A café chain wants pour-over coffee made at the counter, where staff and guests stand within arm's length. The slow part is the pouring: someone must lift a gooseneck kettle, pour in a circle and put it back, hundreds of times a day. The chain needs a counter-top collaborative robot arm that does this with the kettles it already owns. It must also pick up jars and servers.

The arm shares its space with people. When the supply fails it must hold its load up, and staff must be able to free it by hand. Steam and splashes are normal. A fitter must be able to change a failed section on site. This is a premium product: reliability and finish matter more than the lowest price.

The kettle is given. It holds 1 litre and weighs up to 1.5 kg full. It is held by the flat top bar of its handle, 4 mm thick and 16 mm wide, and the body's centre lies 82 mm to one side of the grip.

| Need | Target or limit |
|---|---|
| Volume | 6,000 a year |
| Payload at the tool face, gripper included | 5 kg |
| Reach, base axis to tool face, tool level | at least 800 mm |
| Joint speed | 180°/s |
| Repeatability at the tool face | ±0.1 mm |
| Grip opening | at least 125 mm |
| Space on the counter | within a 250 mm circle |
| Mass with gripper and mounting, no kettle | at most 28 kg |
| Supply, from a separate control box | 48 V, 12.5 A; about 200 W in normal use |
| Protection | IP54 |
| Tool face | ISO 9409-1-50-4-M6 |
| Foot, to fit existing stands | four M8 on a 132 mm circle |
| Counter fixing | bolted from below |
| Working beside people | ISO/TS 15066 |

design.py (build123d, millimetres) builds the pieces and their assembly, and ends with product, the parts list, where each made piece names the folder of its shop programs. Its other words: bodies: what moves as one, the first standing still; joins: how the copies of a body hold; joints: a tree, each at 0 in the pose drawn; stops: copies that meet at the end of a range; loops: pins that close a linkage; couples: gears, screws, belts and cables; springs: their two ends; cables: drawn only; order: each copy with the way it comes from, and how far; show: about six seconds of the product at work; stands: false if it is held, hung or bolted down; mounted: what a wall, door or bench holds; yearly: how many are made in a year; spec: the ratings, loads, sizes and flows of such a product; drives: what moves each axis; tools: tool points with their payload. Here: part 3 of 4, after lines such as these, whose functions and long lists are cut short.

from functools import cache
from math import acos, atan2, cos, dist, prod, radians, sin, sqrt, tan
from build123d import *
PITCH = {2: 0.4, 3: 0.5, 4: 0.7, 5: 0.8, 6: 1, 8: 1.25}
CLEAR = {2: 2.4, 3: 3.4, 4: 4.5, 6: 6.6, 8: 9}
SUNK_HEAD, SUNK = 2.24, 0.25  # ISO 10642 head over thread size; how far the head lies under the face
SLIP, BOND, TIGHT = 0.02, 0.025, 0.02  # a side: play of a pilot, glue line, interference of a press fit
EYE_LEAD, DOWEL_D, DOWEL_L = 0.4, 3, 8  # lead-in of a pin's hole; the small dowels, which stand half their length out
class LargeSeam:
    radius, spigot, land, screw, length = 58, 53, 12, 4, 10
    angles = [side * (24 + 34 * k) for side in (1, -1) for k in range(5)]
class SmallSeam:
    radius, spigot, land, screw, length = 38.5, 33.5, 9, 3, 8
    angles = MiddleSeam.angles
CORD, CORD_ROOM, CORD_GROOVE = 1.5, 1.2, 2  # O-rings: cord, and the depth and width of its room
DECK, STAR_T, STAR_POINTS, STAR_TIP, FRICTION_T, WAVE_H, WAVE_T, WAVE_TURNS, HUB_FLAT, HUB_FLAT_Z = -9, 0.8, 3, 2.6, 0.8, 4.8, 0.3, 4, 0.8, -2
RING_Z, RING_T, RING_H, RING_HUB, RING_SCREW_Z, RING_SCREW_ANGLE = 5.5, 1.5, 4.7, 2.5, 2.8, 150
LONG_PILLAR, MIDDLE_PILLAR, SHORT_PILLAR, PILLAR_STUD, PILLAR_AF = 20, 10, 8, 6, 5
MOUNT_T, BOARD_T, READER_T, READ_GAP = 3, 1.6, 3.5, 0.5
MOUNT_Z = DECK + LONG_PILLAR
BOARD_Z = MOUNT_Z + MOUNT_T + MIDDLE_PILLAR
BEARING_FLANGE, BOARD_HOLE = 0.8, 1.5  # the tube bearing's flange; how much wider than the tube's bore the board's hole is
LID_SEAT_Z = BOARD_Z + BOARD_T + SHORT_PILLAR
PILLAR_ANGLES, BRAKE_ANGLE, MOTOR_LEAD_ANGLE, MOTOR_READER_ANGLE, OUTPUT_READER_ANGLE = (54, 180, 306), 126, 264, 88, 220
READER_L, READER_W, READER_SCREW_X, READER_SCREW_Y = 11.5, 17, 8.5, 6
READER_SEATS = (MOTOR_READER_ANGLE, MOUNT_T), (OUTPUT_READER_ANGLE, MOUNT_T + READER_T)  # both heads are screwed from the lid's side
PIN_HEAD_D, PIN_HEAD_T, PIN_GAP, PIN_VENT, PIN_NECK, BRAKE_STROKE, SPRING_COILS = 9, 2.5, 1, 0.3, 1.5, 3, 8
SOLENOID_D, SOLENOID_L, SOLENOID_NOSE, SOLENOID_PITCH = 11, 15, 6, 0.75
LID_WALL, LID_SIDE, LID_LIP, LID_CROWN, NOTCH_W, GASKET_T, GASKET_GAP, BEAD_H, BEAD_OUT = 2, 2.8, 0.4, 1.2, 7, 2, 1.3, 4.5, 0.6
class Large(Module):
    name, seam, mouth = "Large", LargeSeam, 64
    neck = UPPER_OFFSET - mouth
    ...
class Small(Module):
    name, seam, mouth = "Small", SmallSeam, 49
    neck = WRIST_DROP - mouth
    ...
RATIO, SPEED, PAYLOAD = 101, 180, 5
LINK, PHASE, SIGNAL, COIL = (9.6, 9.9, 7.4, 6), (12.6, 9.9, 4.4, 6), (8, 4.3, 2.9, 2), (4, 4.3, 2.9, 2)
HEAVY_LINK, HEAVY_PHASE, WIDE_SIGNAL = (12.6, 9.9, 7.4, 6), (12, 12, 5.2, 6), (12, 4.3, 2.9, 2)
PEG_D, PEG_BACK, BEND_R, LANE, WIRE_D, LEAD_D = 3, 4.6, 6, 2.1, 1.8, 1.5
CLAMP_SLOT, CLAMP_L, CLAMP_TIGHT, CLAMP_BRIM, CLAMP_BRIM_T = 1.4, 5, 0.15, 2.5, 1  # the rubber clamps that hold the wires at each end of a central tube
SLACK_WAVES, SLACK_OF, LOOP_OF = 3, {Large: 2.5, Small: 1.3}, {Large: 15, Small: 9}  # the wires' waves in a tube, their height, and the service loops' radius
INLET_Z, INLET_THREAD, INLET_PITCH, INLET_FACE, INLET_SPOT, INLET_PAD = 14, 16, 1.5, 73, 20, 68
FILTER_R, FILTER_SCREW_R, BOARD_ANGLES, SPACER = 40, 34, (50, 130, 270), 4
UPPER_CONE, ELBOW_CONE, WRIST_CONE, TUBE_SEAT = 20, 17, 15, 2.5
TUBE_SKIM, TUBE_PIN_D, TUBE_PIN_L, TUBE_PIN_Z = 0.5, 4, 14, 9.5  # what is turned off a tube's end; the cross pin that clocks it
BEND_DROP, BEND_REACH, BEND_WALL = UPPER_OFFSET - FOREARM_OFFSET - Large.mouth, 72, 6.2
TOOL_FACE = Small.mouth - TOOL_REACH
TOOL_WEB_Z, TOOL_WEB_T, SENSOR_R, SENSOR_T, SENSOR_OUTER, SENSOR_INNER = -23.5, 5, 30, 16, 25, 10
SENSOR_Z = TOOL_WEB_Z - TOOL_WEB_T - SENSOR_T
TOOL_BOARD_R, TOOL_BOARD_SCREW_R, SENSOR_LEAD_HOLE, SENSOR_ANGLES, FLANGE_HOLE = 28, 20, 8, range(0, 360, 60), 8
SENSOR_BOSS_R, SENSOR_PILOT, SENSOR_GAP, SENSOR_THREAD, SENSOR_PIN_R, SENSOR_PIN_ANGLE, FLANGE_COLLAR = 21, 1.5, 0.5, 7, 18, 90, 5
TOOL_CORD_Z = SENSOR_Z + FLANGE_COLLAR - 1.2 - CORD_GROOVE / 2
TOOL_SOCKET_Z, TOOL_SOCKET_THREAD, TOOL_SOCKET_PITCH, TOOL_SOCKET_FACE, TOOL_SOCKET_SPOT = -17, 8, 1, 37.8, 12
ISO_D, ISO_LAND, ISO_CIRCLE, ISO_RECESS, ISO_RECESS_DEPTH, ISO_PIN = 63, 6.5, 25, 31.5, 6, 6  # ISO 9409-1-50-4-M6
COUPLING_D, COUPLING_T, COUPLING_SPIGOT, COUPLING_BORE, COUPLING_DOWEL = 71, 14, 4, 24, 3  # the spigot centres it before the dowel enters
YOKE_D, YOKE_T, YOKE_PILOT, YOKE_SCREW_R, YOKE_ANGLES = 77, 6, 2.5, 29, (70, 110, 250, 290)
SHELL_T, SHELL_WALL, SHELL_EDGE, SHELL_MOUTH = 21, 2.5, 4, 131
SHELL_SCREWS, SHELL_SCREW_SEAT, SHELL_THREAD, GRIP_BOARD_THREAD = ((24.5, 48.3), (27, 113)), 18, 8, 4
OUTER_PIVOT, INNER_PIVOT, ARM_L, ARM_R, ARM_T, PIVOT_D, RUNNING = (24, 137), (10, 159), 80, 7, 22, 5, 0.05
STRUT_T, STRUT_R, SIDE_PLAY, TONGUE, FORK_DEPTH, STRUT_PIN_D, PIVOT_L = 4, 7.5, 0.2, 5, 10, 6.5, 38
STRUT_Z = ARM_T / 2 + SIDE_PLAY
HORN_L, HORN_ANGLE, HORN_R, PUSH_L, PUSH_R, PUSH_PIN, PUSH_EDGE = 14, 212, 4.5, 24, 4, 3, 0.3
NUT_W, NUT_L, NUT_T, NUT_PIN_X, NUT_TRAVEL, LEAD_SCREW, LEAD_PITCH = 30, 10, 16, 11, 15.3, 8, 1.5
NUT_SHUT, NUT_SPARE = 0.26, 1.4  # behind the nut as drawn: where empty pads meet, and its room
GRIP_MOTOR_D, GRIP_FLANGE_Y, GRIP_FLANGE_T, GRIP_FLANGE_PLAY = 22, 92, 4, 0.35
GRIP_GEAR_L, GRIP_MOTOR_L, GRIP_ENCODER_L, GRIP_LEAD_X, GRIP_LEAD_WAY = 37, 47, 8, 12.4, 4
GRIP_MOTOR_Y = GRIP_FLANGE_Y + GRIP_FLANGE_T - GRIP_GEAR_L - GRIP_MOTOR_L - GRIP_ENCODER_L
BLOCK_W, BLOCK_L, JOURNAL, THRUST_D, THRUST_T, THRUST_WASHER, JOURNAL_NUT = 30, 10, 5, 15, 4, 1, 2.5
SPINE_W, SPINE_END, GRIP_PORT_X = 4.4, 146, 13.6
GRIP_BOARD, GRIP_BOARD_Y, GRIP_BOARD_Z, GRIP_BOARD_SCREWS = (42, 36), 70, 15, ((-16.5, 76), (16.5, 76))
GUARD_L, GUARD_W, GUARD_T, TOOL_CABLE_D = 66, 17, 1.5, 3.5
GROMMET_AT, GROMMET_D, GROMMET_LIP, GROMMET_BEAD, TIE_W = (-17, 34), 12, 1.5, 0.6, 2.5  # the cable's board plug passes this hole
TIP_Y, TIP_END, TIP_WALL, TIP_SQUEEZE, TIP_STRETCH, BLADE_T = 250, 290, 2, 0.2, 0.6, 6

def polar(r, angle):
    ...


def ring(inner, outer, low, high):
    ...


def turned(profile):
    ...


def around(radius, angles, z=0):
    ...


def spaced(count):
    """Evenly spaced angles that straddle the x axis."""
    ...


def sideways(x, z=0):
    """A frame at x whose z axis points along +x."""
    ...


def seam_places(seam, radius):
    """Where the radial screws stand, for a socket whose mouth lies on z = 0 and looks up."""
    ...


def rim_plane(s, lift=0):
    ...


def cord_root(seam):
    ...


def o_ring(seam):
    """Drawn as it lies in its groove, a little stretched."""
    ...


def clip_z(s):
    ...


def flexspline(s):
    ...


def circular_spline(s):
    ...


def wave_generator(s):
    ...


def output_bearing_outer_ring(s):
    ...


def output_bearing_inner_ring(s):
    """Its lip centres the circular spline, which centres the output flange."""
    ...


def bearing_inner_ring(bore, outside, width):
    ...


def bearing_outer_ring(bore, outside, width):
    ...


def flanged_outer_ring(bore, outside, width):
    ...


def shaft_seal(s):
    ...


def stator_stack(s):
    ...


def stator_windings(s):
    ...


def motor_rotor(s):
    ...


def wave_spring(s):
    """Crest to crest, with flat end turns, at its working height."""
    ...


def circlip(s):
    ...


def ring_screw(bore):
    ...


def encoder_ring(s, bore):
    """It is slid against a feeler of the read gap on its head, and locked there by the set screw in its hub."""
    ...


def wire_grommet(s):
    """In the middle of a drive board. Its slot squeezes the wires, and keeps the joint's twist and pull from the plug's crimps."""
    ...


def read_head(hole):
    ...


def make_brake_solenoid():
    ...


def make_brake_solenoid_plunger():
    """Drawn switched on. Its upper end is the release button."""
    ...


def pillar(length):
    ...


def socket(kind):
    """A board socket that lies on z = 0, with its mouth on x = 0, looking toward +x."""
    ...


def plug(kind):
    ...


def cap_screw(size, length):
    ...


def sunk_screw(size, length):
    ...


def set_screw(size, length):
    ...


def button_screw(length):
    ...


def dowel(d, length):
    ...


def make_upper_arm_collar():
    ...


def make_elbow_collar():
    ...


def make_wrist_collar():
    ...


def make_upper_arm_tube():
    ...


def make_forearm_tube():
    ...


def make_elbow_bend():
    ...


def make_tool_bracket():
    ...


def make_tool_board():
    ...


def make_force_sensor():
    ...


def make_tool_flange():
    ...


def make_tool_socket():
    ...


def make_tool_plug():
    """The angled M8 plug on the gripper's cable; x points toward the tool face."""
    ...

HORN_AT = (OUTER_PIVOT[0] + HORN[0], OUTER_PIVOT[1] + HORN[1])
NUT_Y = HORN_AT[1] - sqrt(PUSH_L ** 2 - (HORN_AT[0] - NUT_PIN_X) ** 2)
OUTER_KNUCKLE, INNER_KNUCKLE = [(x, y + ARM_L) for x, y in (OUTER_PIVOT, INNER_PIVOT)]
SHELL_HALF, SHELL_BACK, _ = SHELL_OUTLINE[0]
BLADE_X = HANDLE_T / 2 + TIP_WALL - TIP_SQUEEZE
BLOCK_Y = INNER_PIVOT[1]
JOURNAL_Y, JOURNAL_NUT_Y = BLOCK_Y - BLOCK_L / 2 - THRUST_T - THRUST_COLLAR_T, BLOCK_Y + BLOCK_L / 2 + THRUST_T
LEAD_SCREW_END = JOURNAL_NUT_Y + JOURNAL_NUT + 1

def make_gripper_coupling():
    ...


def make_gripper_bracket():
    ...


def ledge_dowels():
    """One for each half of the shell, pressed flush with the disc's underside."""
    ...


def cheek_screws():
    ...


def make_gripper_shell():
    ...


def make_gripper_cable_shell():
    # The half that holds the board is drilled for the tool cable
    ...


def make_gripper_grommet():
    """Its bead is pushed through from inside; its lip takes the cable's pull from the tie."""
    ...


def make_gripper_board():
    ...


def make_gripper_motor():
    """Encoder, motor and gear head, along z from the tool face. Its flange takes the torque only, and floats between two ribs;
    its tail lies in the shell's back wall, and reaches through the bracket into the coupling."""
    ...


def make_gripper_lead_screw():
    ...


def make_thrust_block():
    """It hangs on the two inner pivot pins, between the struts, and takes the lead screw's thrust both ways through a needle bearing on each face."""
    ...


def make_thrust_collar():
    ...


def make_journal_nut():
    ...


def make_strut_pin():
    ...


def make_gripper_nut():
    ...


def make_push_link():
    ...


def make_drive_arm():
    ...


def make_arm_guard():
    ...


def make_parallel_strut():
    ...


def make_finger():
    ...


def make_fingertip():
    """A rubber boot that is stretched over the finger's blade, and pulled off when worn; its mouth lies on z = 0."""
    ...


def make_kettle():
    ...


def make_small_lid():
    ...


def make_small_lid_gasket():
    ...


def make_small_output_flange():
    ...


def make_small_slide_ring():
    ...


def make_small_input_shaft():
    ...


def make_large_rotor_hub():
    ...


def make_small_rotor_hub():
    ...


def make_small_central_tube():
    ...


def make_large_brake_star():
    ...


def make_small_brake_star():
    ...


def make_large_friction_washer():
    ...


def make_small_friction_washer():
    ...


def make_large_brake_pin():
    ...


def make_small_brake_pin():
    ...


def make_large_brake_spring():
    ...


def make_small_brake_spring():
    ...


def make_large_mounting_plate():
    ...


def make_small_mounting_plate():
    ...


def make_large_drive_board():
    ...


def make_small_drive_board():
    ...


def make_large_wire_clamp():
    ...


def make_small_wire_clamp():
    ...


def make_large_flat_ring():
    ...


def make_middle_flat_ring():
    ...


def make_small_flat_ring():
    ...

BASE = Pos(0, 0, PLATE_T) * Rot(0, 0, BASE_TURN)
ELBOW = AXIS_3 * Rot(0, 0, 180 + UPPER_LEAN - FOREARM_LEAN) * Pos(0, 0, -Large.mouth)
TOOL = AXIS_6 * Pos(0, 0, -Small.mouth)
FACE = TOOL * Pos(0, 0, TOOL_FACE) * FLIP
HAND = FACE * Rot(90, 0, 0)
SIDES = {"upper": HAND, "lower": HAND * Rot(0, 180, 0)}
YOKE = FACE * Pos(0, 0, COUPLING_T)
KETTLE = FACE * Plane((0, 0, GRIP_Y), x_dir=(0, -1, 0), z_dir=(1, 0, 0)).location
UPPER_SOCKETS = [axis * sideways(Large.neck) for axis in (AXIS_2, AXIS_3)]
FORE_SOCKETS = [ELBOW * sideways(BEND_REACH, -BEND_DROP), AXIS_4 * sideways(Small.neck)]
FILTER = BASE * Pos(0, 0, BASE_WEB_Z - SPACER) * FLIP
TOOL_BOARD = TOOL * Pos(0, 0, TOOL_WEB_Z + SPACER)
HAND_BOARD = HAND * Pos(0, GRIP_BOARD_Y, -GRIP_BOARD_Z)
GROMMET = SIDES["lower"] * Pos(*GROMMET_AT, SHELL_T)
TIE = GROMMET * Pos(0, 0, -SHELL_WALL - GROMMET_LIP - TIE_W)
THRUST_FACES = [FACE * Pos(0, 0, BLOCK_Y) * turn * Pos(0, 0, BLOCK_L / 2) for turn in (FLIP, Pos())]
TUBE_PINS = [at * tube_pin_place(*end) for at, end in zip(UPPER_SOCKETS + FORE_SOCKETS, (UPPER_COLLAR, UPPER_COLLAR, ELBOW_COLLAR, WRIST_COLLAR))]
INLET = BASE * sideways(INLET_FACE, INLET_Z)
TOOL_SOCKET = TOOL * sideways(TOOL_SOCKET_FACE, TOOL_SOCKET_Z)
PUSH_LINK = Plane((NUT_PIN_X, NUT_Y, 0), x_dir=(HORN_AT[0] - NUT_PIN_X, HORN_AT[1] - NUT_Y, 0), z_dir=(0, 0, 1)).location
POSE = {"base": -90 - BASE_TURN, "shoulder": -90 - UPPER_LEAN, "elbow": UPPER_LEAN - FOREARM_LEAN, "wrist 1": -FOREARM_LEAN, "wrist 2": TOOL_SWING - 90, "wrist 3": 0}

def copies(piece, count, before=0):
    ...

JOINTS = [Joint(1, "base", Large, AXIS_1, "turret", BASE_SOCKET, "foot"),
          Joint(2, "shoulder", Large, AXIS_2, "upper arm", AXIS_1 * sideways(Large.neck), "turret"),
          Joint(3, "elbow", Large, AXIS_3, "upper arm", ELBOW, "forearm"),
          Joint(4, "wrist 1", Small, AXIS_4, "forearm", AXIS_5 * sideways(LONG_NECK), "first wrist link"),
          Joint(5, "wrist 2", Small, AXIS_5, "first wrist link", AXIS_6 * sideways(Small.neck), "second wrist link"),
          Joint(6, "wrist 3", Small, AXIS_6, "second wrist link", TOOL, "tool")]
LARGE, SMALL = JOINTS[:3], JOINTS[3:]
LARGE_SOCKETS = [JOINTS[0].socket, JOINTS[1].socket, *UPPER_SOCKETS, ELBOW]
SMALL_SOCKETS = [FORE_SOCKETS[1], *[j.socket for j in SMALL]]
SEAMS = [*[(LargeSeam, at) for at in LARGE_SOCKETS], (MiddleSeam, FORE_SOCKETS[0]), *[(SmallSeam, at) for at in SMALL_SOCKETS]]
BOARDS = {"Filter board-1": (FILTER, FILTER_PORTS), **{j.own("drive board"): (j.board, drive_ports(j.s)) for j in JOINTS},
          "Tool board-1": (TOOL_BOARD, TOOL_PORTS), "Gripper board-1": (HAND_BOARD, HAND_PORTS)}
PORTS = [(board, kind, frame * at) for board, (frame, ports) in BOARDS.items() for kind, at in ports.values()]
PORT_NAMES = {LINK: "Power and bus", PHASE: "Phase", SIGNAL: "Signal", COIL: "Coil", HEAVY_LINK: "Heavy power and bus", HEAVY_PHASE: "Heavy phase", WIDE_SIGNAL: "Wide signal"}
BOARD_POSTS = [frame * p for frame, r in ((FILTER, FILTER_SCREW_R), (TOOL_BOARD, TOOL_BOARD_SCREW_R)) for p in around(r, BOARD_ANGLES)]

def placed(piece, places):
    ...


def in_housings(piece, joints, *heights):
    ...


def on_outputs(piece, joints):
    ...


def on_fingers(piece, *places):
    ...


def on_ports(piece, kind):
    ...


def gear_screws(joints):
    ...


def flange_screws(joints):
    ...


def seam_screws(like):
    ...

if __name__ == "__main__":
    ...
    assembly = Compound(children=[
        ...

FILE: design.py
        *in_housings(motor_rotor(Large), LARGE),  # Large motor rotor
        *in_housings(make_large_rotor_hub(), LARGE),  # Large rotor hub
        *placed(make_large_brake_star(), [j.star for j in LARGE]),  # Large brake star
        *in_housings(make_large_friction_washer(), LARGE, Large.star - FRICTION_T, Large.star + STAR_T),  # Large friction washer
        *in_housings(wave_spring(Large), LARGE, Large.star - FRICTION_T),  # Large wave washer
        *placed(make_large_brake_pin(), [j.brake * Pos(0, 0, -PIN_GAP) for j in LARGE]),  # Large brake pin
        *placed(make_large_brake_spring(), [j.brake * Pos(0, 0, Large.spring_z) for j in LARGE]),  # Large brake spring
        *in_housings(circlip(Large), LARGE, clip_z(Large) + 0.1),  # Large circlip
        *placed(encoder_ring(Large, Large.hub_r), [j.rings[0] for j in LARGE]),  # Large motor encoder ring
        *in_housings(make_large_mounting_plate(), LARGE, Large.star + MOUNT_Z),  # Large mounting plate
        *in_housings(bearing_inner_ring(*Large.tube_bearing), LARGE, Large.tube_bearing_z),  # Large tube bearing inner ring
        *in_housings(flanged_outer_ring(*Large.tube_bearing), LARGE, Large.tube_bearing_z),  # Large tube bearing outer ring
        *placed(encoder_ring(Large, Large.tube_seat_r), [j.rings[1] for j in LARGE]),  # Large output encoder ring
        *in_housings(make_large_drive_board(), LARGE, Large.star + BOARD_Z),  # Large drive board
        *placed(wire_grommet(Large), [j.board for j in LARGE]),  # Large wire grommet
        *placed(make_large_wire_clamp(), [j.clamp for j in LARGE]),  # Large wire clamp
        *in_housings(make_small_lid(), SMALL),  # Small lid
        *placed(make_small_lid_gasket(), [j.frame * rim_plane(Small).location for j in SMALL]),  # Small lid gasket
        *on_outputs(make_small_output_flange(), SMALL),  # Small output flange
        *on_outputs(make_small_slide_ring(), SMALL),  # Small slide ring
        *in_housings(o_ring(SmallSeam), SMALL, Small.cord_z),  # Small O-ring
        *on_outputs(make_small_central_tube(), SMALL),  # Small central tube
        *on_outputs(circular_spline(Small), SMALL),  # Small circular spline
        *on_outputs(output_bearing_inner_ring(Small), SMALL),  # Small output bearing inner ring
        *flange_screws(SMALL),  # Small flange screw
        *in_housings(output_bearing_outer_ring(Small), SMALL),  # Small output bearing outer ring
        *in_housings(flexspline(Small), SMALL),  # Small flexspline
        *gear_screws(SMALL),  # Small gear screw
        *in_housings(wave_generator(Small), SMALL),  # Small wave generator
        *in_housings(make_small_input_shaft(), SMALL),  # Small input shaft
        *in_housings(bearing_inner_ring(*Small.bearing), SMALL, Small.rear_z, Small.front_z),  # Small input bearing inner ring
        *in_housings(bearing_outer_ring(*Small.bearing), SMALL, Small.rear_z, Small.front_z),  # Small input bearing outer ring
        *in_housings(shaft_seal(Small), SMALL),  # Small shaft seal
        *in_housings(stator_stack(Small), SMALL),  # Small motor stator
        *in_housings(stator_windings(Small), SMALL),  # Small motor windings
        *in_housings(motor_rotor(Small), SMALL),  # Small motor rotor
        *in_housings(make_small_rotor_hub(), SMALL),  # Small rotor hub
        *placed(make_small_brake_star(), [j.star for j in SMALL]),  # Small brake star
        *in_housings(make_small_friction_washer(), SMALL, Small.star - FRICTION_T, Small.star + STAR_T),  # Small friction washer
        *in_housings(wave_spring(Small), SMALL, Small.star - FRICTION_T),  # Small wave washer
        *placed(make_small_brake_pin(), [j.brake * Pos(0, 0, -PIN_GAP) for j in SMALL]),  # Small brake pin
        *placed(make_small_brake_spring(), [j.brake * Pos(0, 0, Small.spring_z) for j in SMALL]),  # Small brake spring
        *in_housings(circlip(Small), SMALL, clip_z(Small) + 0.1),  # Small circlip
        *placed(encoder_ring(Small, Small.hub_r), [j.rings[0] for j in SMALL]),  # Small motor encoder ring
        *in_housings(make_small_mounting_plate(), SMALL, Small.star + MOUNT_Z),  # Small mounting plate
        *in_housings(bearing_inner_ring(*Small.tube_bearing), SMALL, Small.tube_bearing_z),  # Small tube bearing inner ring
        *in_housings(flanged_outer_ring(*Small.tube_bearing), SMALL, Small.tube_bearing_z),  # Small tube bearing outer ring
        *placed(encoder_ring(Small, Small.tube_seat_r), [j.rings[1] for j in SMALL]),  # Small output encoder ring
        *in_housings(make_small_drive_board(), SMALL, Small.star + BOARD_Z),  # Small drive board
        *placed(wire_grommet(Small), [j.board for j in SMALL]),  # Small wire grommet
        *placed(make_small_wire_clamp(), [j.clamp for j in SMALL]),  # Small wire clamp
        *placed(set_screw(2, RING_HUB), [at for j in JOINTS for at in j.ring_screws]),  # Encoder set screw, thread lock
        *placed(make_brake_solenoid(), [j.brake * Pos(0, 0, MOUNT_Z + MOUNT_T) for j in JOINTS]),  # Brake solenoid
        *placed(make_brake_solenoid_plunger(), [j.brake * Pos(0, 0, MOUNT_Z + MOUNT_T) for j in JOINTS]),  # Brake solenoid plunger
        *placed(read_head(2), [j.reader(MOTOR_READER_ANGLE, -READER_T) for j in JOINTS]),  # Motor read head
        *placed(read_head(CLEAR[2]), [j.reader(OUTPUT_READER_ANGLE, MOUNT_T) for j in JOINTS]),  # Output read head
        *placed(cap_screw(2, 6), [j.reader(*head) * Pos(READER_SCREW_X, side * READER_SCREW_Y) for j in JOINTS for head in READER_SEATS for side in (1, -1)]),  # Read head screw
        *placed(pillar(LONG_PILLAR), [p for j in JOINTS for p in j.pillars(DECK)]),  # Long standoff
        *placed(pillar(MIDDLE_PILLAR), [p for j in JOINTS for p in j.pillars(MOUNT_Z + MOUNT_T)]),  # Middle standoff
        *placed(pillar(SHORT_PILLAR), [p for j in JOINTS for p in j.pillars(BOARD_Z + BOARD_T)]),  # Short standoff
        *placed(button_screw(8), [p for j in JOINTS for p in j.pillars(LID_SEAT_Z + LID_WALL)]),  # Lid screw
        *on_ports(socket(LINK), LINK),  # Power and bus socket
        *on_ports(plug(LINK), LINK),  # Power and bus plug
        *on_ports(socket(PHASE), PHASE),  # Phase socket
        *on_ports(plug(PHASE), PHASE),  # Phase plug
        *on_ports(socket(SIGNAL), SIGNAL),  # Signal socket
        *on_ports(plug(SIGNAL), SIGNAL),  # Signal plug
        *on_ports(socket(COIL), COIL),  # Coil socket
        *on_ports(plug(COIL), COIL),  # Coil plug
        *on_ports(socket(HEAVY_LINK), HEAVY_LINK),  # Heavy power and bus socket
        *on_ports(plug(HEAVY_LINK), HEAVY_LINK),  # Heavy power and bus plug
        *on_ports(socket(HEAVY_PHASE), HEAVY_PHASE),  # Heavy phase socket
        *on_ports(plug(HEAVY_PHASE), HEAVY_PHASE),  # Heavy phase plug
        *on_ports(socket(WIDE_SIGNAL), WIDE_SIGNAL),  # Wide signal socket
        *on_ports(plug(WIDE_SIGNAL), WIDE_SIGNAL),  # Wide signal plug
        *placed(make_upper_arm_collar(), UPPER_SOCKETS),  # Upper arm collar
        UPPER_SOCKETS[0] * Pos(0, 0, TUBE_SEAT) * make_upper_arm_tube(),  # Upper arm tube-1
        ELBOW * make_elbow_bend(),  # Elbow bend-1
        FORE_SOCKETS[0] * make_elbow_collar(),  # Elbow collar-1
        FORE_SOCKETS[0] * Pos(0, 0, TUBE_SEAT) * make_forearm_tube(),  # Forearm tube-1
        FORE_SOCKETS[1] * make_wrist_collar(),  # Wrist collar-1
        *placed(dowel(TUBE_PIN_D, TUBE_PIN_L), TUBE_PINS),  # Tube pin
        *seam_screws(LargeSeam),  # Large seam screw, thread lock
        *seam_screws(SmallSeam),  # Small seam screw, thread lock
        *placed(make_large_flat_ring(), LARGE_SOCKETS),  # Large flat ring
        FORE_SOCKETS[0] * make_middle_flat_ring(),  # Middle flat ring-1
        *placed(make_small_flat_ring(), SMALL_SOCKETS),  # Small flat ring
        TOOL * make_tool_bracket(),  # Tool bracket-1
        TOOL_BOARD * make_tool_board(),  # Tool board-1
        *placed(turned(ring(1.6, 3, -SPACER, 0)), BOARD_POSTS),  # Board spacer
        *placed(button_screw(10), [p * Pos(0, 0, BOARD_T) for p in BOARD_POSTS]),  # Board screw
        TOOL * Pos(0, 0, SENSOR_Z) * make_force_sensor(),  # Force sensor-1
        TOOL * make_tool_flange(),  # Tool flange-1
        TOOL * Pos(0, 0, TOOL_CORD_Z) * o_ring(SmallSeam),  # Small O-ring-4
        *placed(dowel(DOWEL_D, DOWEL_L), [TOOL * Pos(*polar(r, SENSOR_PIN_ANGLE), SENSOR_Z + z - DOWEL_L / 2) for r, z in ((SENSOR_OUTER, SENSOR_T), (SENSOR_PIN_R, 0))]),  # Sensor dowel
        *placed(sunk_screw(4, 10), [TOOL * p for p in around(SENSOR_OUTER, SENSOR_ANGLES, TOOL_WEB_Z - SUNK)]),  # Sensor screw, thread lock
        *placed(sunk_screw(4, 12), [FACE * p for p in around(SENSOR_INNER, SENSOR_ANGLES, -ISO_RECESS_DEPTH - SUNK)]),  # Tool flange screw, thread lock
        TOOL_SOCKET * make_tool_socket(),  # Tool socket-1
        TOOL_SOCKET * make_tool_plug(),  # Tool plug-1
        FACE * make_gripper_coupling(),  # Gripper coupling-1

        FACE * Pos(ISO_CIRCLE, 0, -COUPLING_DOWEL) * dowel(ISO_PIN, 14),  # Tool dowel-1
        *placed(cap_screw(6, 16), [FACE * p for p in around(ISO_CIRCLE, spaced(4), COUPLING_T / 2)]),  # Tool bolt
        YOKE * make_gripper_bracket(),  # Gripper bracket-1
        *placed(dowel(DOWEL_D, 12), [YOKE * p for p in ledge_dowels()]),  # Bracket dowel
        *placed(cap_screw(4, 14), [YOKE * p for p in around(YOKE_SCREW_R, YOKE_ANGLES, YOKE_T)]),  # Bracket screw
        *placed(cap_screw(4, 10), [YOKE * p for p in cheek_screws()]),  # Cheek screw, thread lock
        SIDES["upper"] * make_gripper_shell(),  # Gripper shell-1
        SIDES["lower"] * make_gripper_cable_shell(),  # Gripper cable shell-1
        *on_fingers(cap_screw(3, 25), *[Pos(x, y, SHELL_SCREW_SEAT) for x, y in SHELL_SCREWS]),  # Shell screw
        GROMMET * make_gripper_grommet(),  # Gripper grommet-1
        TIE * turned(ring(TOOL_CABLE_D / 2, 3, 0, TIE_W)),  # Cable tie-1
        HAND_BOARD * make_gripper_board(),  # Gripper board-1
        *placed(cap_screw(2, 5), [HAND_BOARD * Pos(x, y - GRIP_BOARD_Y, BOARD_T) for x, y in GRIP_BOARD_SCREWS]),  # Gripper board screw
        FACE * make_gripper_motor(),  # Gripper motor-1
        FACE * make_gripper_lead_screw(),  # Gripper lead screw-1
        FACE * Pos(0, 0, JOURNAL_Y) * make_thrust_collar(),  # Thrust collar-1
        HAND * Pos(0, BLOCK_Y) * make_thrust_block(),  # Thrust block-1
        *placed(turned(ring(JOURNAL / 2 + RUNNING, THRUST_D / 2, 0, THRUST_T - THRUST_WASHER)), THRUST_FACES),  # Thrust bearing cage
        *placed(turned(ring(JOURNAL / 2 + SLIP, THRUST_D / 2, THRUST_T - THRUST_WASHER, THRUST_T)), THRUST_FACES),  # Thrust bearing shaft washer
        FACE * Pos(0, 0, JOURNAL_NUT_Y) * make_journal_nut(),  # Journal nut, thread lock-1
        HAND * Pos(0, NUT_Y) * make_gripper_nut(),  # Gripper nut-1
        *on_fingers(make_push_link(), PUSH_LINK),  # Push link
        *on_fingers(dowel(PUSH_PIN, NUT_T), Pos(NUT_PIN_X, NUT_Y, -NUT_T / 2)),  # Link pin
        *on_fingers(dowel(PUSH_PIN, ARM_T), Pos(*HORN_AT, -ARM_T / 2)),  # Horn pin
        *on_fingers(make_drive_arm(), Pos(*OUTER_PIVOT)),  # Drive arm
        *on_fingers(make_arm_guard(), Pos(*OUTER_PIVOT) * Pos(0, ARM_L - FORK_DEPTH - GUARD_L) * sideways(ARM_R)),  # Arm guard
        *on_fingers(make_parallel_strut(), Pos(*INNER_PIVOT, STRUT_Z), Pos(*INNER_PIVOT, -STRUT_Z - STRUT_T)),  # Parallel strut
        *on_fingers(dowel(PIVOT_D, PIVOT_L), Pos(*OUTER_PIVOT, -PIVOT_L / 2), Pos(*INNER_PIVOT, -PIVOT_L / 2)),  # Pivot pin
        *on_fingers(dowel(PIVOT_D, ARM_T), Pos(*OUTER_KNUCKLE, -ARM_T / 2)),  # Arm pin
        *on_fingers(make_strut_pin(), Pos(*INNER_KNUCKLE)),  # Strut pin
        *on_fingers(make_finger(), Pos(*OUTER_KNUCKLE)),  # Finger
        *on_fingers(make_fingertip(), Pos(BLADE_X + BLADE_T / 2, TIP_Y) * Rot(-90, 0, 0)),  # Fingertip
        KETTLE * make_kettle(),  # Kettle-1
    ])


# ---- The product
def point(frame, x=0, y=0, z=0):
    return [round(v, 4) for v in (frame * Pos(x, y, z)).position]


def way(frame, x=0, y=0, z=1):
    return [round(v, 7) for v in ((frame * Pos(x, y, z)).position - frame.position).normalized()]


def made(names, material, finish):
    return {name: {"folder": name.lower().replace(" ", "_"), "material": material, "finish": finish} for name in names}


def bought(name, material, finish, grams, **more):
    return {"bought": name, "material": material, "finish": finish, "grams": grams, **more}


def thread(male, d, start, end, at=(0, 0), pitch=None):
    return {"male": male, "d": d, "pitch": pitch or PITCH[d], "from": [*at, start], "to": [*at, end]}


def both(*pieces):
    return [f"{s.name} {piece}" for piece in pieces for s in (Large, Small)]


def joint_parts(s, gear, motor, bearings, spring, grams):
    reducer = f"strain wave reducer, hat type with sealed crossed roller bearing and face O-rings, size {gear[0]}, {RATIO} to 1, {s.rated} N m average, {gear[1]} N m peak"
    motor = f"frameless torque motor {2 * s.stator_r:g} x {s.stack}, bore {2 * s.rotor_r:g}, {motor[0]} N m at {motor[1]} A, 48 V"
    seat, low = 2 * s.star_seat_r, s.spline_z + s.spline_t
    input_bearing = "ball bearing {}-2RS, {} x {} x {}, with contact seals".format(bearings[0], *s.bearing)  # the front one shuts the gear's grease in
    tube_bearing = "flanged ball bearing F{}-ZZ, {} x {} x {}".format(bearings[1], *s.tube_bearing)
    taps = [thread(False, s.gear_screw, low, low + 2.5 * s.gear_screw, polar(s.spline_circle, angle)) for angle in spaced(s.gear_screws)]
    parts = {
        "flexspline": (reducer, "alloy steel", "bright steel"), "circular spline": (reducer, "ductile iron", "grey steel"),
        "wave generator": (reducer, "bearing steel", "bright steel"), "output bearing outer ring": (reducer, "bearing steel", "ground steel"),
        "output bearing inner ring": (reducer, "bearing steel", "ground steel"), "motor stator": (motor, "laminated silicon steel", "steel"),
        "motor windings": (motor, "copper, potted", "copper"), "motor rotor": (motor, "steel ring with neodymium magnets", "nickel"),
        "shaft seal": ("rotary shaft seal {} x {} x {}, type A, nbr".format(*s.seal), "rubber", "black rubber"),
        "wave washer": (f"crest-to-crest wave spring with shim ends for shaft {seat:g}, {WAVE_TURNS} turns, free height {WAVE_H + 4:g}, {spring} N at {WAVE_H}, stainless, free of oil", "stainless spring steel", "stainless steel"),
        "circlip": (f"shaft circlip DIN 471 {seat:g} x {s.clip_t}, groove {2 * s.groove_r:g} x {s.clip_t + 0.1:g}, stainless, free of oil", "stainless spring steel", "stainless steel"),
        "motor encoder ring": (f"incremental magnetic encoder ring {2 * s.ring_r:g} on a set screw hub, bore {2 * s.hub_r:g}", "stainless steel 430", "blackened steel"),
        "output encoder ring": (f"absolute magnetic encoder ring {2 * s.ring_r:g} on a set screw hub, bore {2 * s.tube_seat_r:g}, 19 bit", "stainless steel 430", "blackened steel"),
        "input bearing inner ring": (input_bearing, "bearing steel", "steel"), "input bearing outer ring": (input_bearing, "bearing steel", "steel"),
        "tube bearing inner ring": (tube_bearing, "bearing steel", "steel"), "tube bearing outer ring": (tube_bearing, "bearing steel", "steel"),
        "wire grommet": (f"slit rubber grommet for flat cable, hole {s.tube_bore + BOARD_HOLE:g}", "rubber", "black rubber")}
    pieces = {f"{s.name} {name}": bought(*part, mass) for (name, part), mass in zip(parts.items(), grams)}
    pieces[f"{s.name} output bearing inner ring"]["threads"] = taps
    for name, bore in (("motor", s.hub_r), ("output", s.tube_seat_r)):
        pieces[f"{s.name} {name} encoder ring"]["threads"] = [{"male": False, "d": 2, "pitch": PITCH[2], "from": point(ring_screw(bore)), "to": point(ring_screw(bore), z=-RING_HUB)}]
    pieces[f"{s.name} wave washer"]["flexible"] = pieces[f"{s.name} circlip"]["flexible"] = True
    standard = {"O-ring": f"ORING {int(2 * cord_root(s.seam))}x{CORD}",
                "gear screw": f"ISO4762 M{s.gear_screw}x{s.gear_length}", "flange screw": f"ISO4762 M{s.gear_screw}x{s.spline_length}"}
    return pieces | {f"{s.name} {name}": {"bought": part} for name, part in standard.items()}


GREY, BLUE, SILVER, BRIGHT = "#9b9995 paint", "#b4d8f0 plastic", "#d6d6d4 paint", "anodised aluminium"
CONNECTORS = {LINK: "3 mm pitch, 2 x 2 poles, latched, 8.5 A", HEAVY_LINK: "3 mm pitch, 2 x 3 poles, latched, 13 A on two contacts a pole",
              PHASE: "3 mm pitch, 3 poles, latched, 8.5 A", HEAVY_PHASE: "MR30, 3.5 mm pitch, 3 poles, 15 A",
              SIGNAL: "1 mm pitch, 6 poles, 1 A", WIDE_SIGNAL: "1 mm pitch, 10 poles, 2 A on two contacts a pole", COIL: "1 mm pitch, 2 poles, 1 A"}
SOLENOID = "tubular push solenoid 11 x 15, 12 V 2 W, 1 N at a stroke of 3, with release button"
GRIP_MOTOR = "planetary gear motor 22 x 92, three stages, 83 to 1, 24 V 1.4 A, 150 rpm free, 1.5 N m at 130 rpm, with encoder and lead screw Tr8 x 1.5 with an M5 journal"
STANDARD_PARTS = {  # gear, flange and gripper screws get medium thread lock too
    "Foot bolt": "ISO4762 M8x40", "Foot dowel": "ISO2338 4x14", "Read head screw": "ISO4762 M2x6", "Foot washer": "ISO7089 M8", "Board screw": "ISO7380 M3x10",
    "Large seam screw, thread lock": "ISO10642 M4x10", "Small seam screw, thread lock": "ISO10642 M3x8", "Sensor screw, thread lock": "ISO10642 M4x10",
    "Tool flange screw, thread lock": "ISO10642 M4x12",
    "Tool dowel": "ISO2338 6x14", "Tool bolt": "ISO4762 M6x16", "Bracket screw": "ISO4762 M4x14", "Cheek screw, thread lock": "ISO4762 M4x10", "Shell screw": "ISO4762 M3x25",
    "Gripper board screw": "ISO4762 M2x5", "Arm pin": "ISO2338 5x22",
    "Tube pin": "ISO2338 4x14", "Sensor dowel": "ISO2338 3x8", "Bracket dowel": "ISO2338 3x12", "Encoder set screw, thread lock": "ISO4026 M2x2.5", "Journal nut, thread lock": "ISO4035 M5"}
BRIGHT_PARTS = ("Bracket screw", "Cheek screw, thread lock", "Shell screw", "Tube pin")
THRUST_BEARING = f"needle thrust bearing AXK 0515 with two washers, {JOURNAL} x {THRUST_D} x {THRUST_T}"
PIECES = {
    **made(["Counter plate"], "stainless steel 304", "stainless steel"),
    **made([*both("housing"), "Long neck housing"], "aluminium A380", GREY),
    **made(["Base", "Gripper shell", "Gripper cable shell"], "aluminium A380", SILVER),
    **made(["Gripper bracket"], "aluminium A356", SILVER),
    **made(["Elbow bend"], "aluminium A356", GREY),
    **made(both("lid"), "PC-ABS", BLUE),
    **made(both("lid gasket"), "foam", "black foam"),  # closed-cell EPDM, with acrylic adhesive on one face
    **made([*both("flat ring", "wire clamp"), "Middle flat ring", "Fingertip", "Arm guard"], "rubber NBR", "black rubber"),
    **made(both("slide ring"), "PTFE", "white plastic"),
    **made(both("output flange"), "aluminium 7075-T6", "aluminium"),
    **made(both("rotor hub"), "aluminium 7075-T6", BRIGHT),
    **made(both("central tube"), "aluminium 6061-T6", "aluminium"),
    **made(both("mounting plate"), "aluminium 5052-H32", "aluminium"),
    **made(both("input shaft"), "alloy steel 42CrMo4", "steel"),
    **made(both("brake pin"), "stainless steel 420", "stainless steel"),
    **made(both("brake star"), "stainless spring steel 301", "stainless steel"),
    **made(both("brake spring"), "stainless steel 304", "stainless steel"),
    **made([*both("drive board"), "Filter board", "Tool board", "Gripper board"], "FR4", "green"),
    **made(["Upper arm tube", "Forearm tube"], "aluminium 6063-T6", BRIGHT),
    **made(["Upper arm collar", "Elbow collar", "Wrist collar", "Tool bracket", "Tool flange", "Gripper coupling", "Drive arm", "Finger", "Thrust block"], "aluminium 6061-T6", BRIGHT),
    **made(["Parallel strut"], "aluminium 5052-H32", "#2e2e30 paint"),
    **made(["Push link"], "sintered steel", "steel"),
    **made(["Strut pin", "Thrust collar"], "stainless steel 303", "stainless steel"),
    **made(["Gripper nut", *both("friction washer")], "phosphor bronze", "bronze"),
    **joint_parts(Large, (25, 157), (2.4, 16), (6805, 6702), 190, (125, 165, 175, 480, 390, 290, 175, 205, 10, 9, 4, 22, 23, 7, 15, 1.3, 2.7, 0.4)),
    **joint_parts(Small, (14, 28), (0.42, 3), (6802, 6700), 60, (33, 38, 32, 130, 120, 69, 43, 49, 2, 2, 1.3, 9, 9, 2.5, 5, 0.7, 1.4, 0.2)),
    **{name: {"bought": part, **({"finish": "stainless steel"} if name in BRIGHT_PARTS else {})} for name, part in STANDARD_PARTS.items()},
    **{name: bought(f"hardened dowel pin {d} m6 x {length}, steel, ISO 8734", "hardened steel, 60 HRC", "ground steel", grams)
       for name, d, length, grams in (("Pivot pin", PIVOT_D, PIVOT_L, 5.8), ("Link pin", PUSH_PIN, NUT_T, 0.9), ("Horn pin", PUSH_PIN, ARM_T, 1.2))},
    "Thrust bearing cage": bought(THRUST_BEARING, "bearing steel", "steel", 2),  # drawn as one with its standing washer
    "Thrust bearing shaft washer": bought(THRUST_BEARING, "bearing steel", "steel", 1.2),
    **{f"{name} standoff": bought(f"male-female hexagon standoff M3 x {length} + {PILLAR_STUD}, {PILLAR_AF} across flats, brass", "brass", "brass", 0.22 * length,
                                  threads=[thread(True, 3, 0, -PILLAR_STUD), thread(False, 3, length, length - PILLAR_STUD - 0.5)])
       for name, length in (("Long", LONG_PILLAR), ("Middle", MIDDLE_PILLAR), ("Short", SHORT_PILLAR))},
    **{f"{PORT_NAMES[kind]} socket": bought(f"board socket, {text}", "PA6", "black plastic" if kind[1] > 5 else "white plastic", prod(kind[:3]) / 1000) for kind, text in CONNECTORS.items()},
    **{f"{PORT_NAMES[kind]} plug": bought(f"keyed cable plug, {text}", "PA6", "white plastic", prod(kind[:3]) / 1000) for kind, text in CONNECTORS.items()},
    "Brake solenoid": bought(SOLENOID, "steel and copper", "zinc steel", 8, threads=[thread(True, SOLENOID_NOSE, 0, -MOUNT_T, pitch=SOLENOID_PITCH)]),
    "Brake solenoid plunger": bought(SOLENOID, "nickel-plated steel", "steel", 1.6),
    "Motor read head": bought("incremental magnetic read head, 3.3 V, SPI, two M2 inserts", "PBT-GF30", "black plastic", 1.5,
                              threads=[thread(False, 2, READER_T, 0, (READER_SCREW_X, side * READER_SCREW_Y)) for side in (1, -1)]),
    "Output read head": bought("absolute magnetic read head, 3.3 V, SPI", "PBT-GF30", "black plastic", 1.5),
    "Lid screw": bought("button head sealing screw M3 x 8 with an O-ring under its head", "stainless steel 304", "stainless steel", 0.6, threads=[thread(True, 3, 0, -8)]),
    "Cable tie": bought("strain relief tie 2.5 wide, drawn tight on the gripper's cable", "PA6", "black plastic", 0.05),
    "Board spacer": bought(f"spacer sleeve 3.2 x 6 x {SPACER}, aluminium", "aluminium", "aluminium", 0.2),
    "Base connector": bought("M12 power panel connector, L-coded, 4 poles, 63 V 16 A", "brass", "nickel", 18, threads=[thread(True, INLET_THREAD, 0, -8, pitch=INLET_PITCH)]),
    "Tool socket": bought("M8 panel socket, 8 poles, 30 V 1.5 A", "brass", "nickel", 5, threads=[thread(True, TOOL_SOCKET_THREAD, 0, -6, pitch=TOOL_SOCKET_PITCH)]),
    "Tool plug": bought("M8 angled cable plug, 8 poles, 30 V 1.5 A", "PVC", "#a8d8a8 plastic", 6),
    "Force sensor": bought("six-axis force and torque sensor 60 x 16, 500 N, 20 N m", "aluminium 7075-T6", "aluminium", 113,
                           threads=[thread(False, 4, z, z + depth, polar(r, angle)) for r, z, depth in ((SENSOR_OUTER, SENSOR_T, -SENSOR_THREAD), (SENSOR_INNER, 0, SENSOR_THREAD)) for angle in SENSOR_ANGLES]),
    "Gripper motor": bought(GRIP_MOTOR, "steel", "blackened steel", 180),
    "Gripper lead screw": bought(GRIP_MOTOR, "stainless steel 303", "steel", 30,
                                 threads=[thread(True, LEAD_SCREW, GRIP_FLANGE_Y + GRIP_FLANGE_T, JOURNAL_Y, pitch=LEAD_PITCH), thread(True, JOURNAL, JOURNAL_NUT_Y - 1, LEAD_SCREW_END)]),
    "Gripper grommet": bought(f"slit rubber cable grommet {TOOL_CABLE_D} x {GROMMET_D}", "rubber", "black rubber", 0.8),
    "Kettle": bought("gooseneck pour-over kettle, 1 litre", "stainless steel 304", "chrome", 420, prop=True),
}


def connectors(board, half):
    """The names of the sockets or the plugs on a board, with their places."""
    return [(f"{PORT_NAMES[kind]} {half}-{sum(other == kind for _, other, _ in PORTS[:k + 1])}", at) for k, (on, kind, at) in enumerate(PORTS) if on == board]


def with_connectors(board):
    return [board, *[name for half in ("socket", "plug") for name, _ in connectors(board, half)]]


def seam_screw_names(k):
    seam = SEAMS[k][0]
    before = sum(len(other.angles) for other, _ in SEAMS[:k] if other.screw == seam.screw)
    return copies(f"{'Small' if seam is SmallSeam else 'Large'} seam screw, thread lock", len(seam.angles), before)


FLAT_RINGS = [*copies("Large flat ring", 5), "Middle flat ring-1", *copies("Small flat ring", 4)]
SEAM_HOSTS = [("Base-1", "foot"), *[(j.housing, j.body) for j in LARGE], ("Elbow bend-1", "forearm"), ("Elbow bend-1", "forearm"), *[(j.housing, j.body) for j in SMALL], ("Tool bracket-1", "tool")]
bodies = {
    "foot": [], "turret": [], "upper arm": ["Upper arm tube-1", *copies("Upper arm collar", 2), *copies("Tube pin", 2)],
    "forearm": ["Elbow bend-1", "Elbow collar-1", "Forearm tube-1", "Wrist collar-1", *copies("Tube pin", 2, 2)], "first wrist link": [], "second wrist link": [],
    "tool": ["Tool bracket-1", *with_connectors("Tool board-1"), *copies("Board spacer", 3, 3), *copies("Board screw", 3, 3), "Force sensor-1", "Tool flange-1",
             *copies("Sensor screw, thread lock", 6), *copies("Tool flange screw, thread lock", 6),
             "Tool socket-1", "Tool plug-1", "Gripper coupling-1", "Tool dowel-1", *copies("Tool bolt", 4), "Gripper bracket-1",
             *copies("Bracket screw", 4), *copies("Cheek screw, thread lock", 4), "Gripper shell-1", "Gripper cable shell-1", *copies("Shell screw", 4), "Gripper grommet-1", "Cable tie-1",
             *with_connectors("Gripper board-1"), *copies("Gripper board screw", 2), "Gripper motor-1", *copies("Pivot pin", 4), "Small O-ring-4", *copies("Sensor dowel", 2),
             *copies("Bracket dowel", 2), "Thrust block-1", *copies("Thrust bearing cage", 2)],
    "lead screw": ["Gripper lead screw-1", "Thrust collar-1", *copies("Thrust bearing shaft washer", 2), "Journal nut, thread lock-1"], "nut": ["Gripper nut-1", *copies("Link pin", 2)]}
COLLARS = [*copies("Upper arm collar", 2), "Elbow collar-1", "Wrist collar-1"]
joins = [*[[pin, "Counter plate-1", "press"] for pin in copies("Foot dowel", 2)],
         *[["Upper arm tube-1", end, "glue"] for end in copies("Upper arm collar", 2)],
         *[["Forearm tube-1", end, "glue"] for end in ("Elbow collar-1", "Wrist collar-1")],
         *[[band, host, "press"] for band, (host, _) in zip(FLAT_RINGS, SEAM_HOSTS)],  # they grip by their own stretch
         *[[name, board, "solder"] for board in BOARDS for name, _ in connectors(board, "socket")],
         *[[name, name.replace("plug", "socket"), "press"] for board in BOARDS for name, _ in connectors(board, "plug")],  # pushed in by hand and latched
         *[[pin, "Gripper cable shell-1", "glue"] for pin in copies("Pivot pin", 4)],  # the other shell is a bare cover, and lifts off them
         *[[pin, end, "press"] for pin, end in zip(copies("Tube pin", 4), COLLARS)],
         *[[pin, "Gripper bracket-1", "press"] for pin in copies("Bracket dowel", 2)],
         ["Sensor dowel-1", "Tool bracket-1", "press"], ["Sensor dowel-2", "Tool flange-1", "press"],
         ["Tool dowel-1", "Gripper coupling-1", "press"],
         ["Tool plug-1", "Tool socket-1", "press"]]  # held by its M8 coupling nut
joints, couples, drives, stops, springs = [], [], [], [], []
for k, (_, body) in enumerate(SEAM_HOSTS):
    bodies[body] += [FLAT_RINGS[k], *seam_screw_names(k)]


def axis(name, kind, on, moves, frame, **more):
    return {"name": name, "type": kind, "on": on, "moves": moves, "at": point(frame), "axis": way(frame), **more}


# The ranges are the controller's: a whole turn each way from its zero.
# No axis has a stop: links can meet each other or the counter, and the limits set for the work cell keep them apart.
# The controller keeps the count of turns while the power is off and the brakes hold; a joint that is then forced round by over 160 degrees is zeroed anew.
TURN = 360
for j in JOINTS:
    own, rotor, brake, clutch = j.own, f"{j.name} rotor", f"{j.name} brake", f"{j.name} slip clutch"
    (rear_inner, front_inner), (rear_outer, front_outer) = j.several("input bearing inner ring", 2), j.several("input bearing outer ring", 2)
    pin, spring, (solenoid,), (plunger,) = own("brake pin"), own("brake spring"), j.common("Brake solenoid"), j.common("Brake solenoid plunger")
    washers, (motor_set, output_set) = j.several("friction washer", 2), j.common("Encoder set screw, thread lock", 2)
    bodies[j.body] += [j.housing, *map(own, ("lid", "lid gasket", "flexspline", "output bearing outer ring", "motor stator", "motor windings", "shaft seal", "mounting plate",
                                             "tube bearing outer ring", "wire grommet")),
                       *j.several("gear screw", j.s.gear_screws), rear_outer, spring, solenoid, *with_connectors(own("drive board")), *j.heads,
                       *j.common("Read head screw", 4), *[name for piece in ("Long standoff", "Middle standoff", "Short standoff", "Lid screw") for name in j.common(piece, 3)]]
    bodies[j.output] += [*map(own, ("output flange", "slide ring", "O-ring", "circular spline", "output bearing inner ring", "central tube", "wire clamp", "tube bearing inner ring", "output encoder ring")),
                         *j.several("flange screw", j.s.gear_screws), front_outer, output_set]
    bodies[rotor] = [*map(own, ("input shaft", "wave generator", "rotor hub", "motor rotor", "wave washer", "circlip", "motor encoder ring")), rear_inner, front_inner, *washers, motor_set]
    bodies[brake], bodies[clutch] = [pin, plunger], [own("brake star")]
    joins += [[own("motor stator"), j.housing, "glue"], [own("motor rotor"), own("rotor hub"), "glue"], [own("rotor hub"), own("input shaft"), "glue"],
              [own("central tube"), own("output flange"), "glue"], [own("tube bearing inner ring"), own("central tube"), "press"],
              [rear_outer, j.housing, "glue"], [own("shaft seal"), j.housing, "press"], [front_outer, own("output flange"), "glue"],
              [own("slide ring"), own("O-ring"), "press"], [own("tube bearing outer ring"), own("mounting plate"), "glue"], [own("wire grommet"), own("drive board"), "press"],
              [own("wire clamp"), own("central tube"), "press"], [own("lid gasket"), j.housing, "glue"],
              *[[part, own("input shaft"), "press"] for part in (rear_inner, front_inner, own("wave generator"))]]
    joints += [axis(j.name, "hinge", *((j.output, j.body) if j.carried else (j.body, j.output)), j.frame * Pos(0, 0, j.s.race_z + j.s.race_t / 2),
                    range=[-TURN - POSE[j.name], TURN - POSE[j.name]]),
               axis(rotor, "hinge", j.body, rotor, j.frame), axis(brake, "slide", j.body, brake, j.brake, range=[0, BRAKE_STROKE]),
               axis(clutch, "hinge", rotor, clutch, j.star, holds_by=[washers[0], own("brake star")])]  # the pin stops the star, whose friction stops the rotor
    couples.append({"follows": rotor, "drive": j.name, "ratio": -RATIO if j.carried else RATIO, "unit": True,
                    "between": [own("wave generator"), own("flexspline" if j.carried else "circular spline")]})
    drives.append({"joint": j.name, "by": [own("motor stator"), own("motor rotor")], "rated": j.s.rated, "peak": j.s.peak, "speed": SPEED, "brake": True})
    stops += [{"joint": brake, "at": end, "between": [plunger, solenoid]} for end in (0, BRAKE_STROKE)]
    springs.append({"copy": spring, "from": [j.body, point(j.brake, z=j.s.spring_z)], "to": [brake, point(j.brake, z=j.s.spring_z + j.s.spring_fitted)]})

# The lead screw, which holds without power, pushes the nut, two links swing the drive arms, and the struts keep the fingers parallel.
# It closes until the pads meet the work or each other. At a friction of 0.17 the screw needs 1.42 N m for its 1600 N.
joints += [axis("grip", "slide", "tool", "nut", FACE * Pos(0, 0, NUT_Y), range=[-NUT_SHUT, NUT_TRAVEL]), axis("grip screw", "hinge", "tool", "lead screw", FACE * Pos(0, 0, GRIP_FLANGE_Y))]
couples.append({"follows": "grip screw", "drive": "grip", "ratio": -360 / LEAD_PITCH, "between": ["Gripper lead screw-1", "Gripper nut-1"]})
drives.append({"joint": "grip", "by": ["Gripper motor-1", "Gripper lead screw-1"], "rated": 1600, "peak": 1600, "speed": 3.75})  # 115 N at the fingertips
stops += [{"joint": "grip", "at": -NUT_SHUT, "between": copies("Fingertip", 2)}, {"joint": "grip", "at": NUT_TRAVEL, "between": ["Gripper nut-1", "Gripper shell-1"]}]
loops = []
for n, (side, frame) in enumerate(SIDES.items(), 1):
    arm, strut, finger, link = [f"{side} {part}" for part in ("drive arm", "strut", "finger", "push link")]
    plates = copies("Parallel strut", 2, 2 * n - 2)
    bodies |= {arm: [f"Drive arm-{n}", f"Arm guard-{n}", f"Arm pin-{n}", f"Horn pin-{n}"], strut: [*plates, f"Strut pin-{n}"],
               finger: [f"Finger-{n}", f"Fingertip-{n}"], link: [f"Push link-{n}"]}
    joins += [[f"Arm guard-{n}", f"Drive arm-{n}", "glue"], [f"Arm pin-{n}", f"Drive arm-{n}", "press"], [f"Horn pin-{n}", f"Drive arm-{n}", "press"],
              [f"Link pin-{n}", "Gripper nut-1", "press"], *[[f"Strut pin-{n}", plate, "press"] for plate in plates], [f"Fingertip-{n}", f"Finger-{n}", "press"]]
    joints += [axis(arm, "hinge", "tool", arm, frame * Pos(*OUTER_PIVOT)), axis(strut, "hinge", "tool", strut, frame * Pos(*INNER_PIVOT)),
               axis(finger, "hinge", arm, finger, frame * Pos(*OUTER_KNUCKLE)), axis(link, "hinge", "nut", link, frame * Pos(NUT_PIN_X, NUT_Y))]
    loops += [{"between": [link, arm], "at": point(frame, *HORN_AT), "axis": way(frame)}, {"between": [strut, finger], "at": point(frame, *INNER_KNUCKLE), "axis": way(frame)}]
bodies["lower finger"].append("Kettle-1")  # only squeezed between the two fingertips, and joined to neither


# ---- Wiring
def stage(body, frame, at, toward):
    return [body, point(frame, *at), way(frame, *toward)]


def backward(run):
    return [[body, at, [-v for v in toward]] for body, at, toward in run[::-1]]


def plug_end(body, board, name, lane=0):
    frame, ports = BOARDS[board]
    kind, at = ports[name]
    return stage(body, frame * at, (kind[3], lane, kind[2] / 2), (1, 0, 0))


def through_tube(j, lane):
    """From a drive board's grommet down the central tube to the wire clamp. Between the two the wires twist, a turn each way at most, and lie in waves:
    5 mm of slack in a large joint and 1.8 in a small one, of which a whole turn takes 3.1 and 1.0."""
    s, top, low = j.s, j.s.board_top + LINK[2] / 2 - BEND_R, j.s.tube_end + CLAMP_L
    crests = [((k + 0.75) / (2 * SLACK_WAVES + 0.5), (-1) ** k * SLACK_OF[s]) for k in range(2 * SLACK_WAVES)]
    waves = [stage(j.body if share < 0.5 else j.output, j.frame * Rot(0, 0, share * j.twist), (x, lane, top + share * (low - top)), (0, 0, -1)) for share, x in crests]
    return [plug_end(j.body, j.own("drive board"), "tube", lane), stage(j.body, j.frame, (0, lane, top), (0, 0, -1)), *waves,
            *[stage(j.output, j.clamp, (0, lane, z), (0, 0, -1)) for z in (CLAMP_L, -CLAMP_BRIM_T)]]


def service_loop(j, board, lane):
    """From the wire clamp round a flat loop to the board at an end of the arm, which is plugged in while the seam stands 50 or more open."""
    r, z, end = LOOP_OF[j.s], -CLAMP_BRIM_T - BEND_R, plug_end(j.output, board, "tube", -lane)
    fall = z - (j.clamp.inverse() * Pos(*end[1])).position.Z
    loop = [stage(j.output, j.clamp * Pos(2 * r - BEND_R, -r, z - drop) * Rot(0, 0, -90 * k), (0, r + lane, 0), (1, 0, -drop / r / 2)) for k, drop in enumerate((0, 0, 0, fall / 2))]
    return [stage(j.output, j.clamp, (BEND_R, lane, z), (1, 0, 0)), *loop, *backward([end])]


def over_edge(j, name, angle, lane, bend=BEND_R):
    """From a plug round the drive board's edge and down beside the stack."""
    s, board = j.s, j.own("drive board")
    top = s.board_top + BOARDS[board][1][name][0][2] / 2 - bend
    return [plug_end(j.body, board, name, lane), stage(j.body, j.frame * Rot(0, 0, angle), (s.riser, lane, top), (0, 0, -1))]


def through_branch(j, lane, bend=BEND_R):
    riser = j.s.riser
    return [*over_edge(j, "branch", 0, lane, j.s.link_bend), stage(j.body, j.frame, (riser, lane, bend), (0, 0, -1)), stage(j.body, j.frame, (riser + bend, lane, 0), (1, 0, 0))]


def lead(j, name, angle, radius, z, lane=0):
    """A motor's or a read head's lead, which ends on it at this radius and height."""
    frame, riser, run = j.frame * Rot(0, 0, angle), j.s.riser, over_edge(j, name, angle, lane)
    if j.s.board_top - z > 2 * BEND_R:
        run.append(stage(j.body, frame, (riser, lane, z + BEND_R), (0, 0, -1)))
    return [*run, stage(j.body, frame, (riser - BEND_R, lane, z), (-1, 0, 0)), stage(j.body, frame, (radius, lane, z), (-1, 0, 0))]


def harness(lane):
    base, shoulder, elbow, first, second, third = JOINTS
    rise, inlet_x = BOARD_T + LINK[2] / 2, FILTER_R + 4 + BEND_R
    return [[plug_end("foot", "Filter board-1", "inlet", lane), stage("foot", FILTER, (inlet_x, lane, rise + BEND_R), (0, 0, 1)),
             stage("foot", BASE, (inlet_x, -lane, INLET_Z + 15), (0, 0, -1)), stage("foot", INLET, (0, -lane, -8), (0, 0, 1))],
            through_tube(base, lane) + service_loop(base, "Filter board-1", lane),
            through_branch(base, lane, 3 * BEND_R)[:-1] + backward(through_tube(shoulder, lane)),  # with a fixed quarter twist in its wide bend
            through_branch(shoulder, lane) + backward(through_branch(elbow, -lane)),
            [*through_tube(elbow, lane), stage("forearm", ELBOW, (BEND_REACH - 12, -lane, -BEND_DROP), (1, 0, 0)), *backward(through_branch(first, -lane))],
            through_tube(first, lane) + backward(through_branch(second, lane)),
            through_tube(second, lane) + backward(through_branch(third, -lane)),
            through_tube(third, lane) + service_loop(third, "Tool board-1", lane)]


def cable(d, colour, run):
    return {"d": d, "finish": f"{colour} plastic", "through": run}


def gripper_cable():
    """From the tool plug three quarters of a turn round the flange, then in through the grommet in the gripper's far side."""
    wrap, nose = Small.radius + 5, TOOL_FACE - TOOL_SOCKET_Z + 22
    return [stage("tool", FACE, at, toward) for at, toward in (
        ((TOOL_SOCKET_FACE + 8, 0, nose), (0, 0, 1)), ((*polar(wrap + 1, -18), nose + 14), (*polar(1, -108), 0)), ((*polar(wrap, -75), -3), (*polar(1, -165), 0)),
        ((*polar(wrap + 4, -135), -3), (*polar(1, -222), 0)), ((*polar(wrap + 4, -190), 4), (*polar(1, -282), 0.3)), ((*polar(wrap + 3, -235), 21), (*polar(1, -332), 0.3)),
        ((0, wrap - 2, GROMMET_AT[1] - 4), (1, -0.2, 0.3)))] + [stage("tool", GROMMET, (0, 0, GROMMET_LIP), (0, 0, -1)), stage("tool", TIE, (0, 0, -1.5), (0, 0, -1))]


def gripper_leads():
    """Each has a loop beside the motor, so that it is plugged in before the motor is laid into the shell."""
    def looped(name, side, *ends):
        way_round = [((GRIP_PORT_X + 1, 45, -6.5), (0, 0, 1)), ((17, 52, -1), (0, 1, 0)), ((17, 68, -1), (0, 1, 0)), ((16, 74, 5), (0, 0, 1)),
                     ((15, 68, 11), (0, -1, 0)), ((15, 51, 11), (0, -1, 0)), *ends]
        return [plug_end("tool", "Gripper board-1", name), *[stage("tool", HAND, (side * x, y, z), (side * u, v, w)) for (x, y, z), (u, v, w) in way_round]]

    return [looped("tool", 1) + [stage("tool", TIE, (0, 0, z), (0, 0, 1)) for z in (-9, -1.5)],
            looped("motor", -1, *[((GRIP_LEAD_X, y, 0), (0, -1, 0)) for y in (SHELL_BACK + 2 * SHELL_WALL, GRIP_MOTOR_Y + GRIP_ENCODER_L)])]

# Rails. 48 V, 12.5 A (600 W) comes from the control box through the base connector (16 A) and the filter board (15 A fuse), and goes on from drive
# board to drive board on the red and black wires: two of each as far as the elbow, one of each (4 A) from there. The white twisted pair is the RS-485 bus.
# One large joint at its rated torque and full speed draws 500 W; the box plans the moves of all six within 570 W, and its resistor takes what they feed back.
# Hybrid polymer cans of 1.1 A each take a bridge's switching ripple: eight on a large board (6.2 A at rated torque, 8.6 A at peak), one on a small board (0.7 A).
# Each drive board makes 12 V, 0.4 A (gate drivers, brake) and 3.3 V, 0.6 A (controller, monitor, bus, read heads).
# The tool board makes 24 V, 1.5 A for the M8 tool socket, switched and fused, and with a converter of its own 3.3 V for its controller and the force sensor.
# The socket's eight poles: 24 V, ground, RS-485 pair, two digital inputs, two digital outputs.
# Stop. The button and the box's two-channel circuit slow the arm under power, then set the brakes and cut the 48 V. In each joint a controller and a
# monitor, each with its own bus transceiver, read both encoders and the phase currents. The controller switches the bridge and the brake's low side,
# the monitor the 12 V of gate drivers and brake: either one stops the joint alone when the box's telegrams say so or cease, even while the motors
# feed the rail. Below 39 V the 12 V converter shuts down, and the brake falls in without them.
# When the mains fail, the box's reserve of 900 J keeps the rail over 40 V while the arm stops and each star is eased against its pin.
# Each joint: motor - the board's MOSFET bridge - three phase leads (large: 0.15 N m/A, 9.5 A rated, 13.2 A peak, 39 V of back EMF at full speed;
# small: 0.14 N m/A, 3 A peak, 36 V); brake solenoid - coil lead (12 V, 0.17 A); motor and output encoders - SPI - one six-core lead each.
# A harness belongs to the joint whose tube it runs through, and its free plug passes the next housing's window and its board's notch, so a joint is changed with it.
# The bus pair is drawn as one wire, and each harness gets its second plug's shell on the bench, once it is threaded through the tube
# There is no mains in the arm; its metal is bonded to earth through the base connector's shell and the cable's screen.
# Force sensor - tool board - six-core lead. Gripper motor (1.4 A) and its encoder - the gripper board's H-bridge, whose current the controller reads
# to set the grip - one lead, fed by the tool cable.
cables = [*[cable(WIRE_D, colour, run) for colour, lane in (("red", LANE), ("white", 0), ("black", -LANE)) for run in harness(lane)],
          *[cable(WIRE_D, colour, run) for colour, lane in (("red", 2 * LANE), ("black", -2 * LANE)) for run in harness(lane)[:4]],
          *[cable(j.s.phase_d, colour, lead(j, "motor", MOTOR_LEAD_ANGLE, j.s.stator_r - 2.5, j.s.stack_z + j.s.stack + 2, lane))
            for j in JOINTS for colour, lane in (("yellow", 3), ("green", 0), ("blue", -3))],
          *[cable(LEAD_D, "grey", lead(j, name, angle, j.s.reader_r + READER_L, j.s.star + z)) for j in JOINTS for name, angle, z in (
              ("motor encoder", MOTOR_READER_ANGLE, MOUNT_Z - READER_T / 2), ("output encoder", OUTPUT_READER_ANGLE, MOUNT_Z + MOUNT_T + READER_T / 2))],
          *[cable(0.8, colour, [plug_end(j.body, j.own("drive board"), "brake", lane), stage(j.body, j.brake, (-SOLENOID_D / 2, lane, BOARD_Z + BOARD_T + COIL[2] / 2), (1, 0, 0))])
            for j in JOINTS for colour, lane in (("red", 0.5), ("black", -0.5))],
          cable(LEAD_D, "grey", [plug_end("tool", "Tool board-1", "socket"), stage("tool", TOOL_SOCKET, (0, 0, -6), (0, 0, 1))]),
          cable(LEAD_D, "grey", [plug_end("tool", "Tool board-1", "sensor"), stage("tool", TOOL_BOARD, (0, 0, -3), (0, 0, -1)), stage("tool", TOOL, (0, 0, SENSOR_Z + SENSOR_T - 1), (0, 0, -1))]),
          cable(TOOL_CABLE_D, "black", gripper_cable()), *[cable(LEAD_D, "grey", run) for run in gripper_leads()]]


# ---- Order of assembly
def put(names, frame=None, travel=0):
    """A step that comes from along the frame's z axis, or from against it if the travel is negative."""
    step = {"put": [names] if isinstance(names, str) else names}
    return step | {"from": way(frame, z=travel), "travel": abs(travel)} if frame else step


def group(name, *steps):
    return {"group": name, "steps": list(steps)}


def fitted_board(board):
    return group(board[:-2].lower() + " " + board[-1], put(board), *[put(name, at, 15) for name, at in connectors(board, "socket")])


def put_board(board, travel):
    return put("@" + fitted_board(board)["group"], BOARDS[board][0], travel)


def plug_in(board):
    return [{"put": [name], "path": [[v * (9 if "Heavy phase" in name else 7.5 if name.startswith(("P", "Heavy")) else 3.5) for v in way(at, 1, 0, 0)], [v * 30 for v in way(at)]]} for name, at in connectors(board, "plug")]


def close_seam(k):
    seam, at = SEAMS[k]
    return [put(name, at * p, 20) for name, p in zip(seam_screw_names(k), seam_places(seam, seam.radius))]
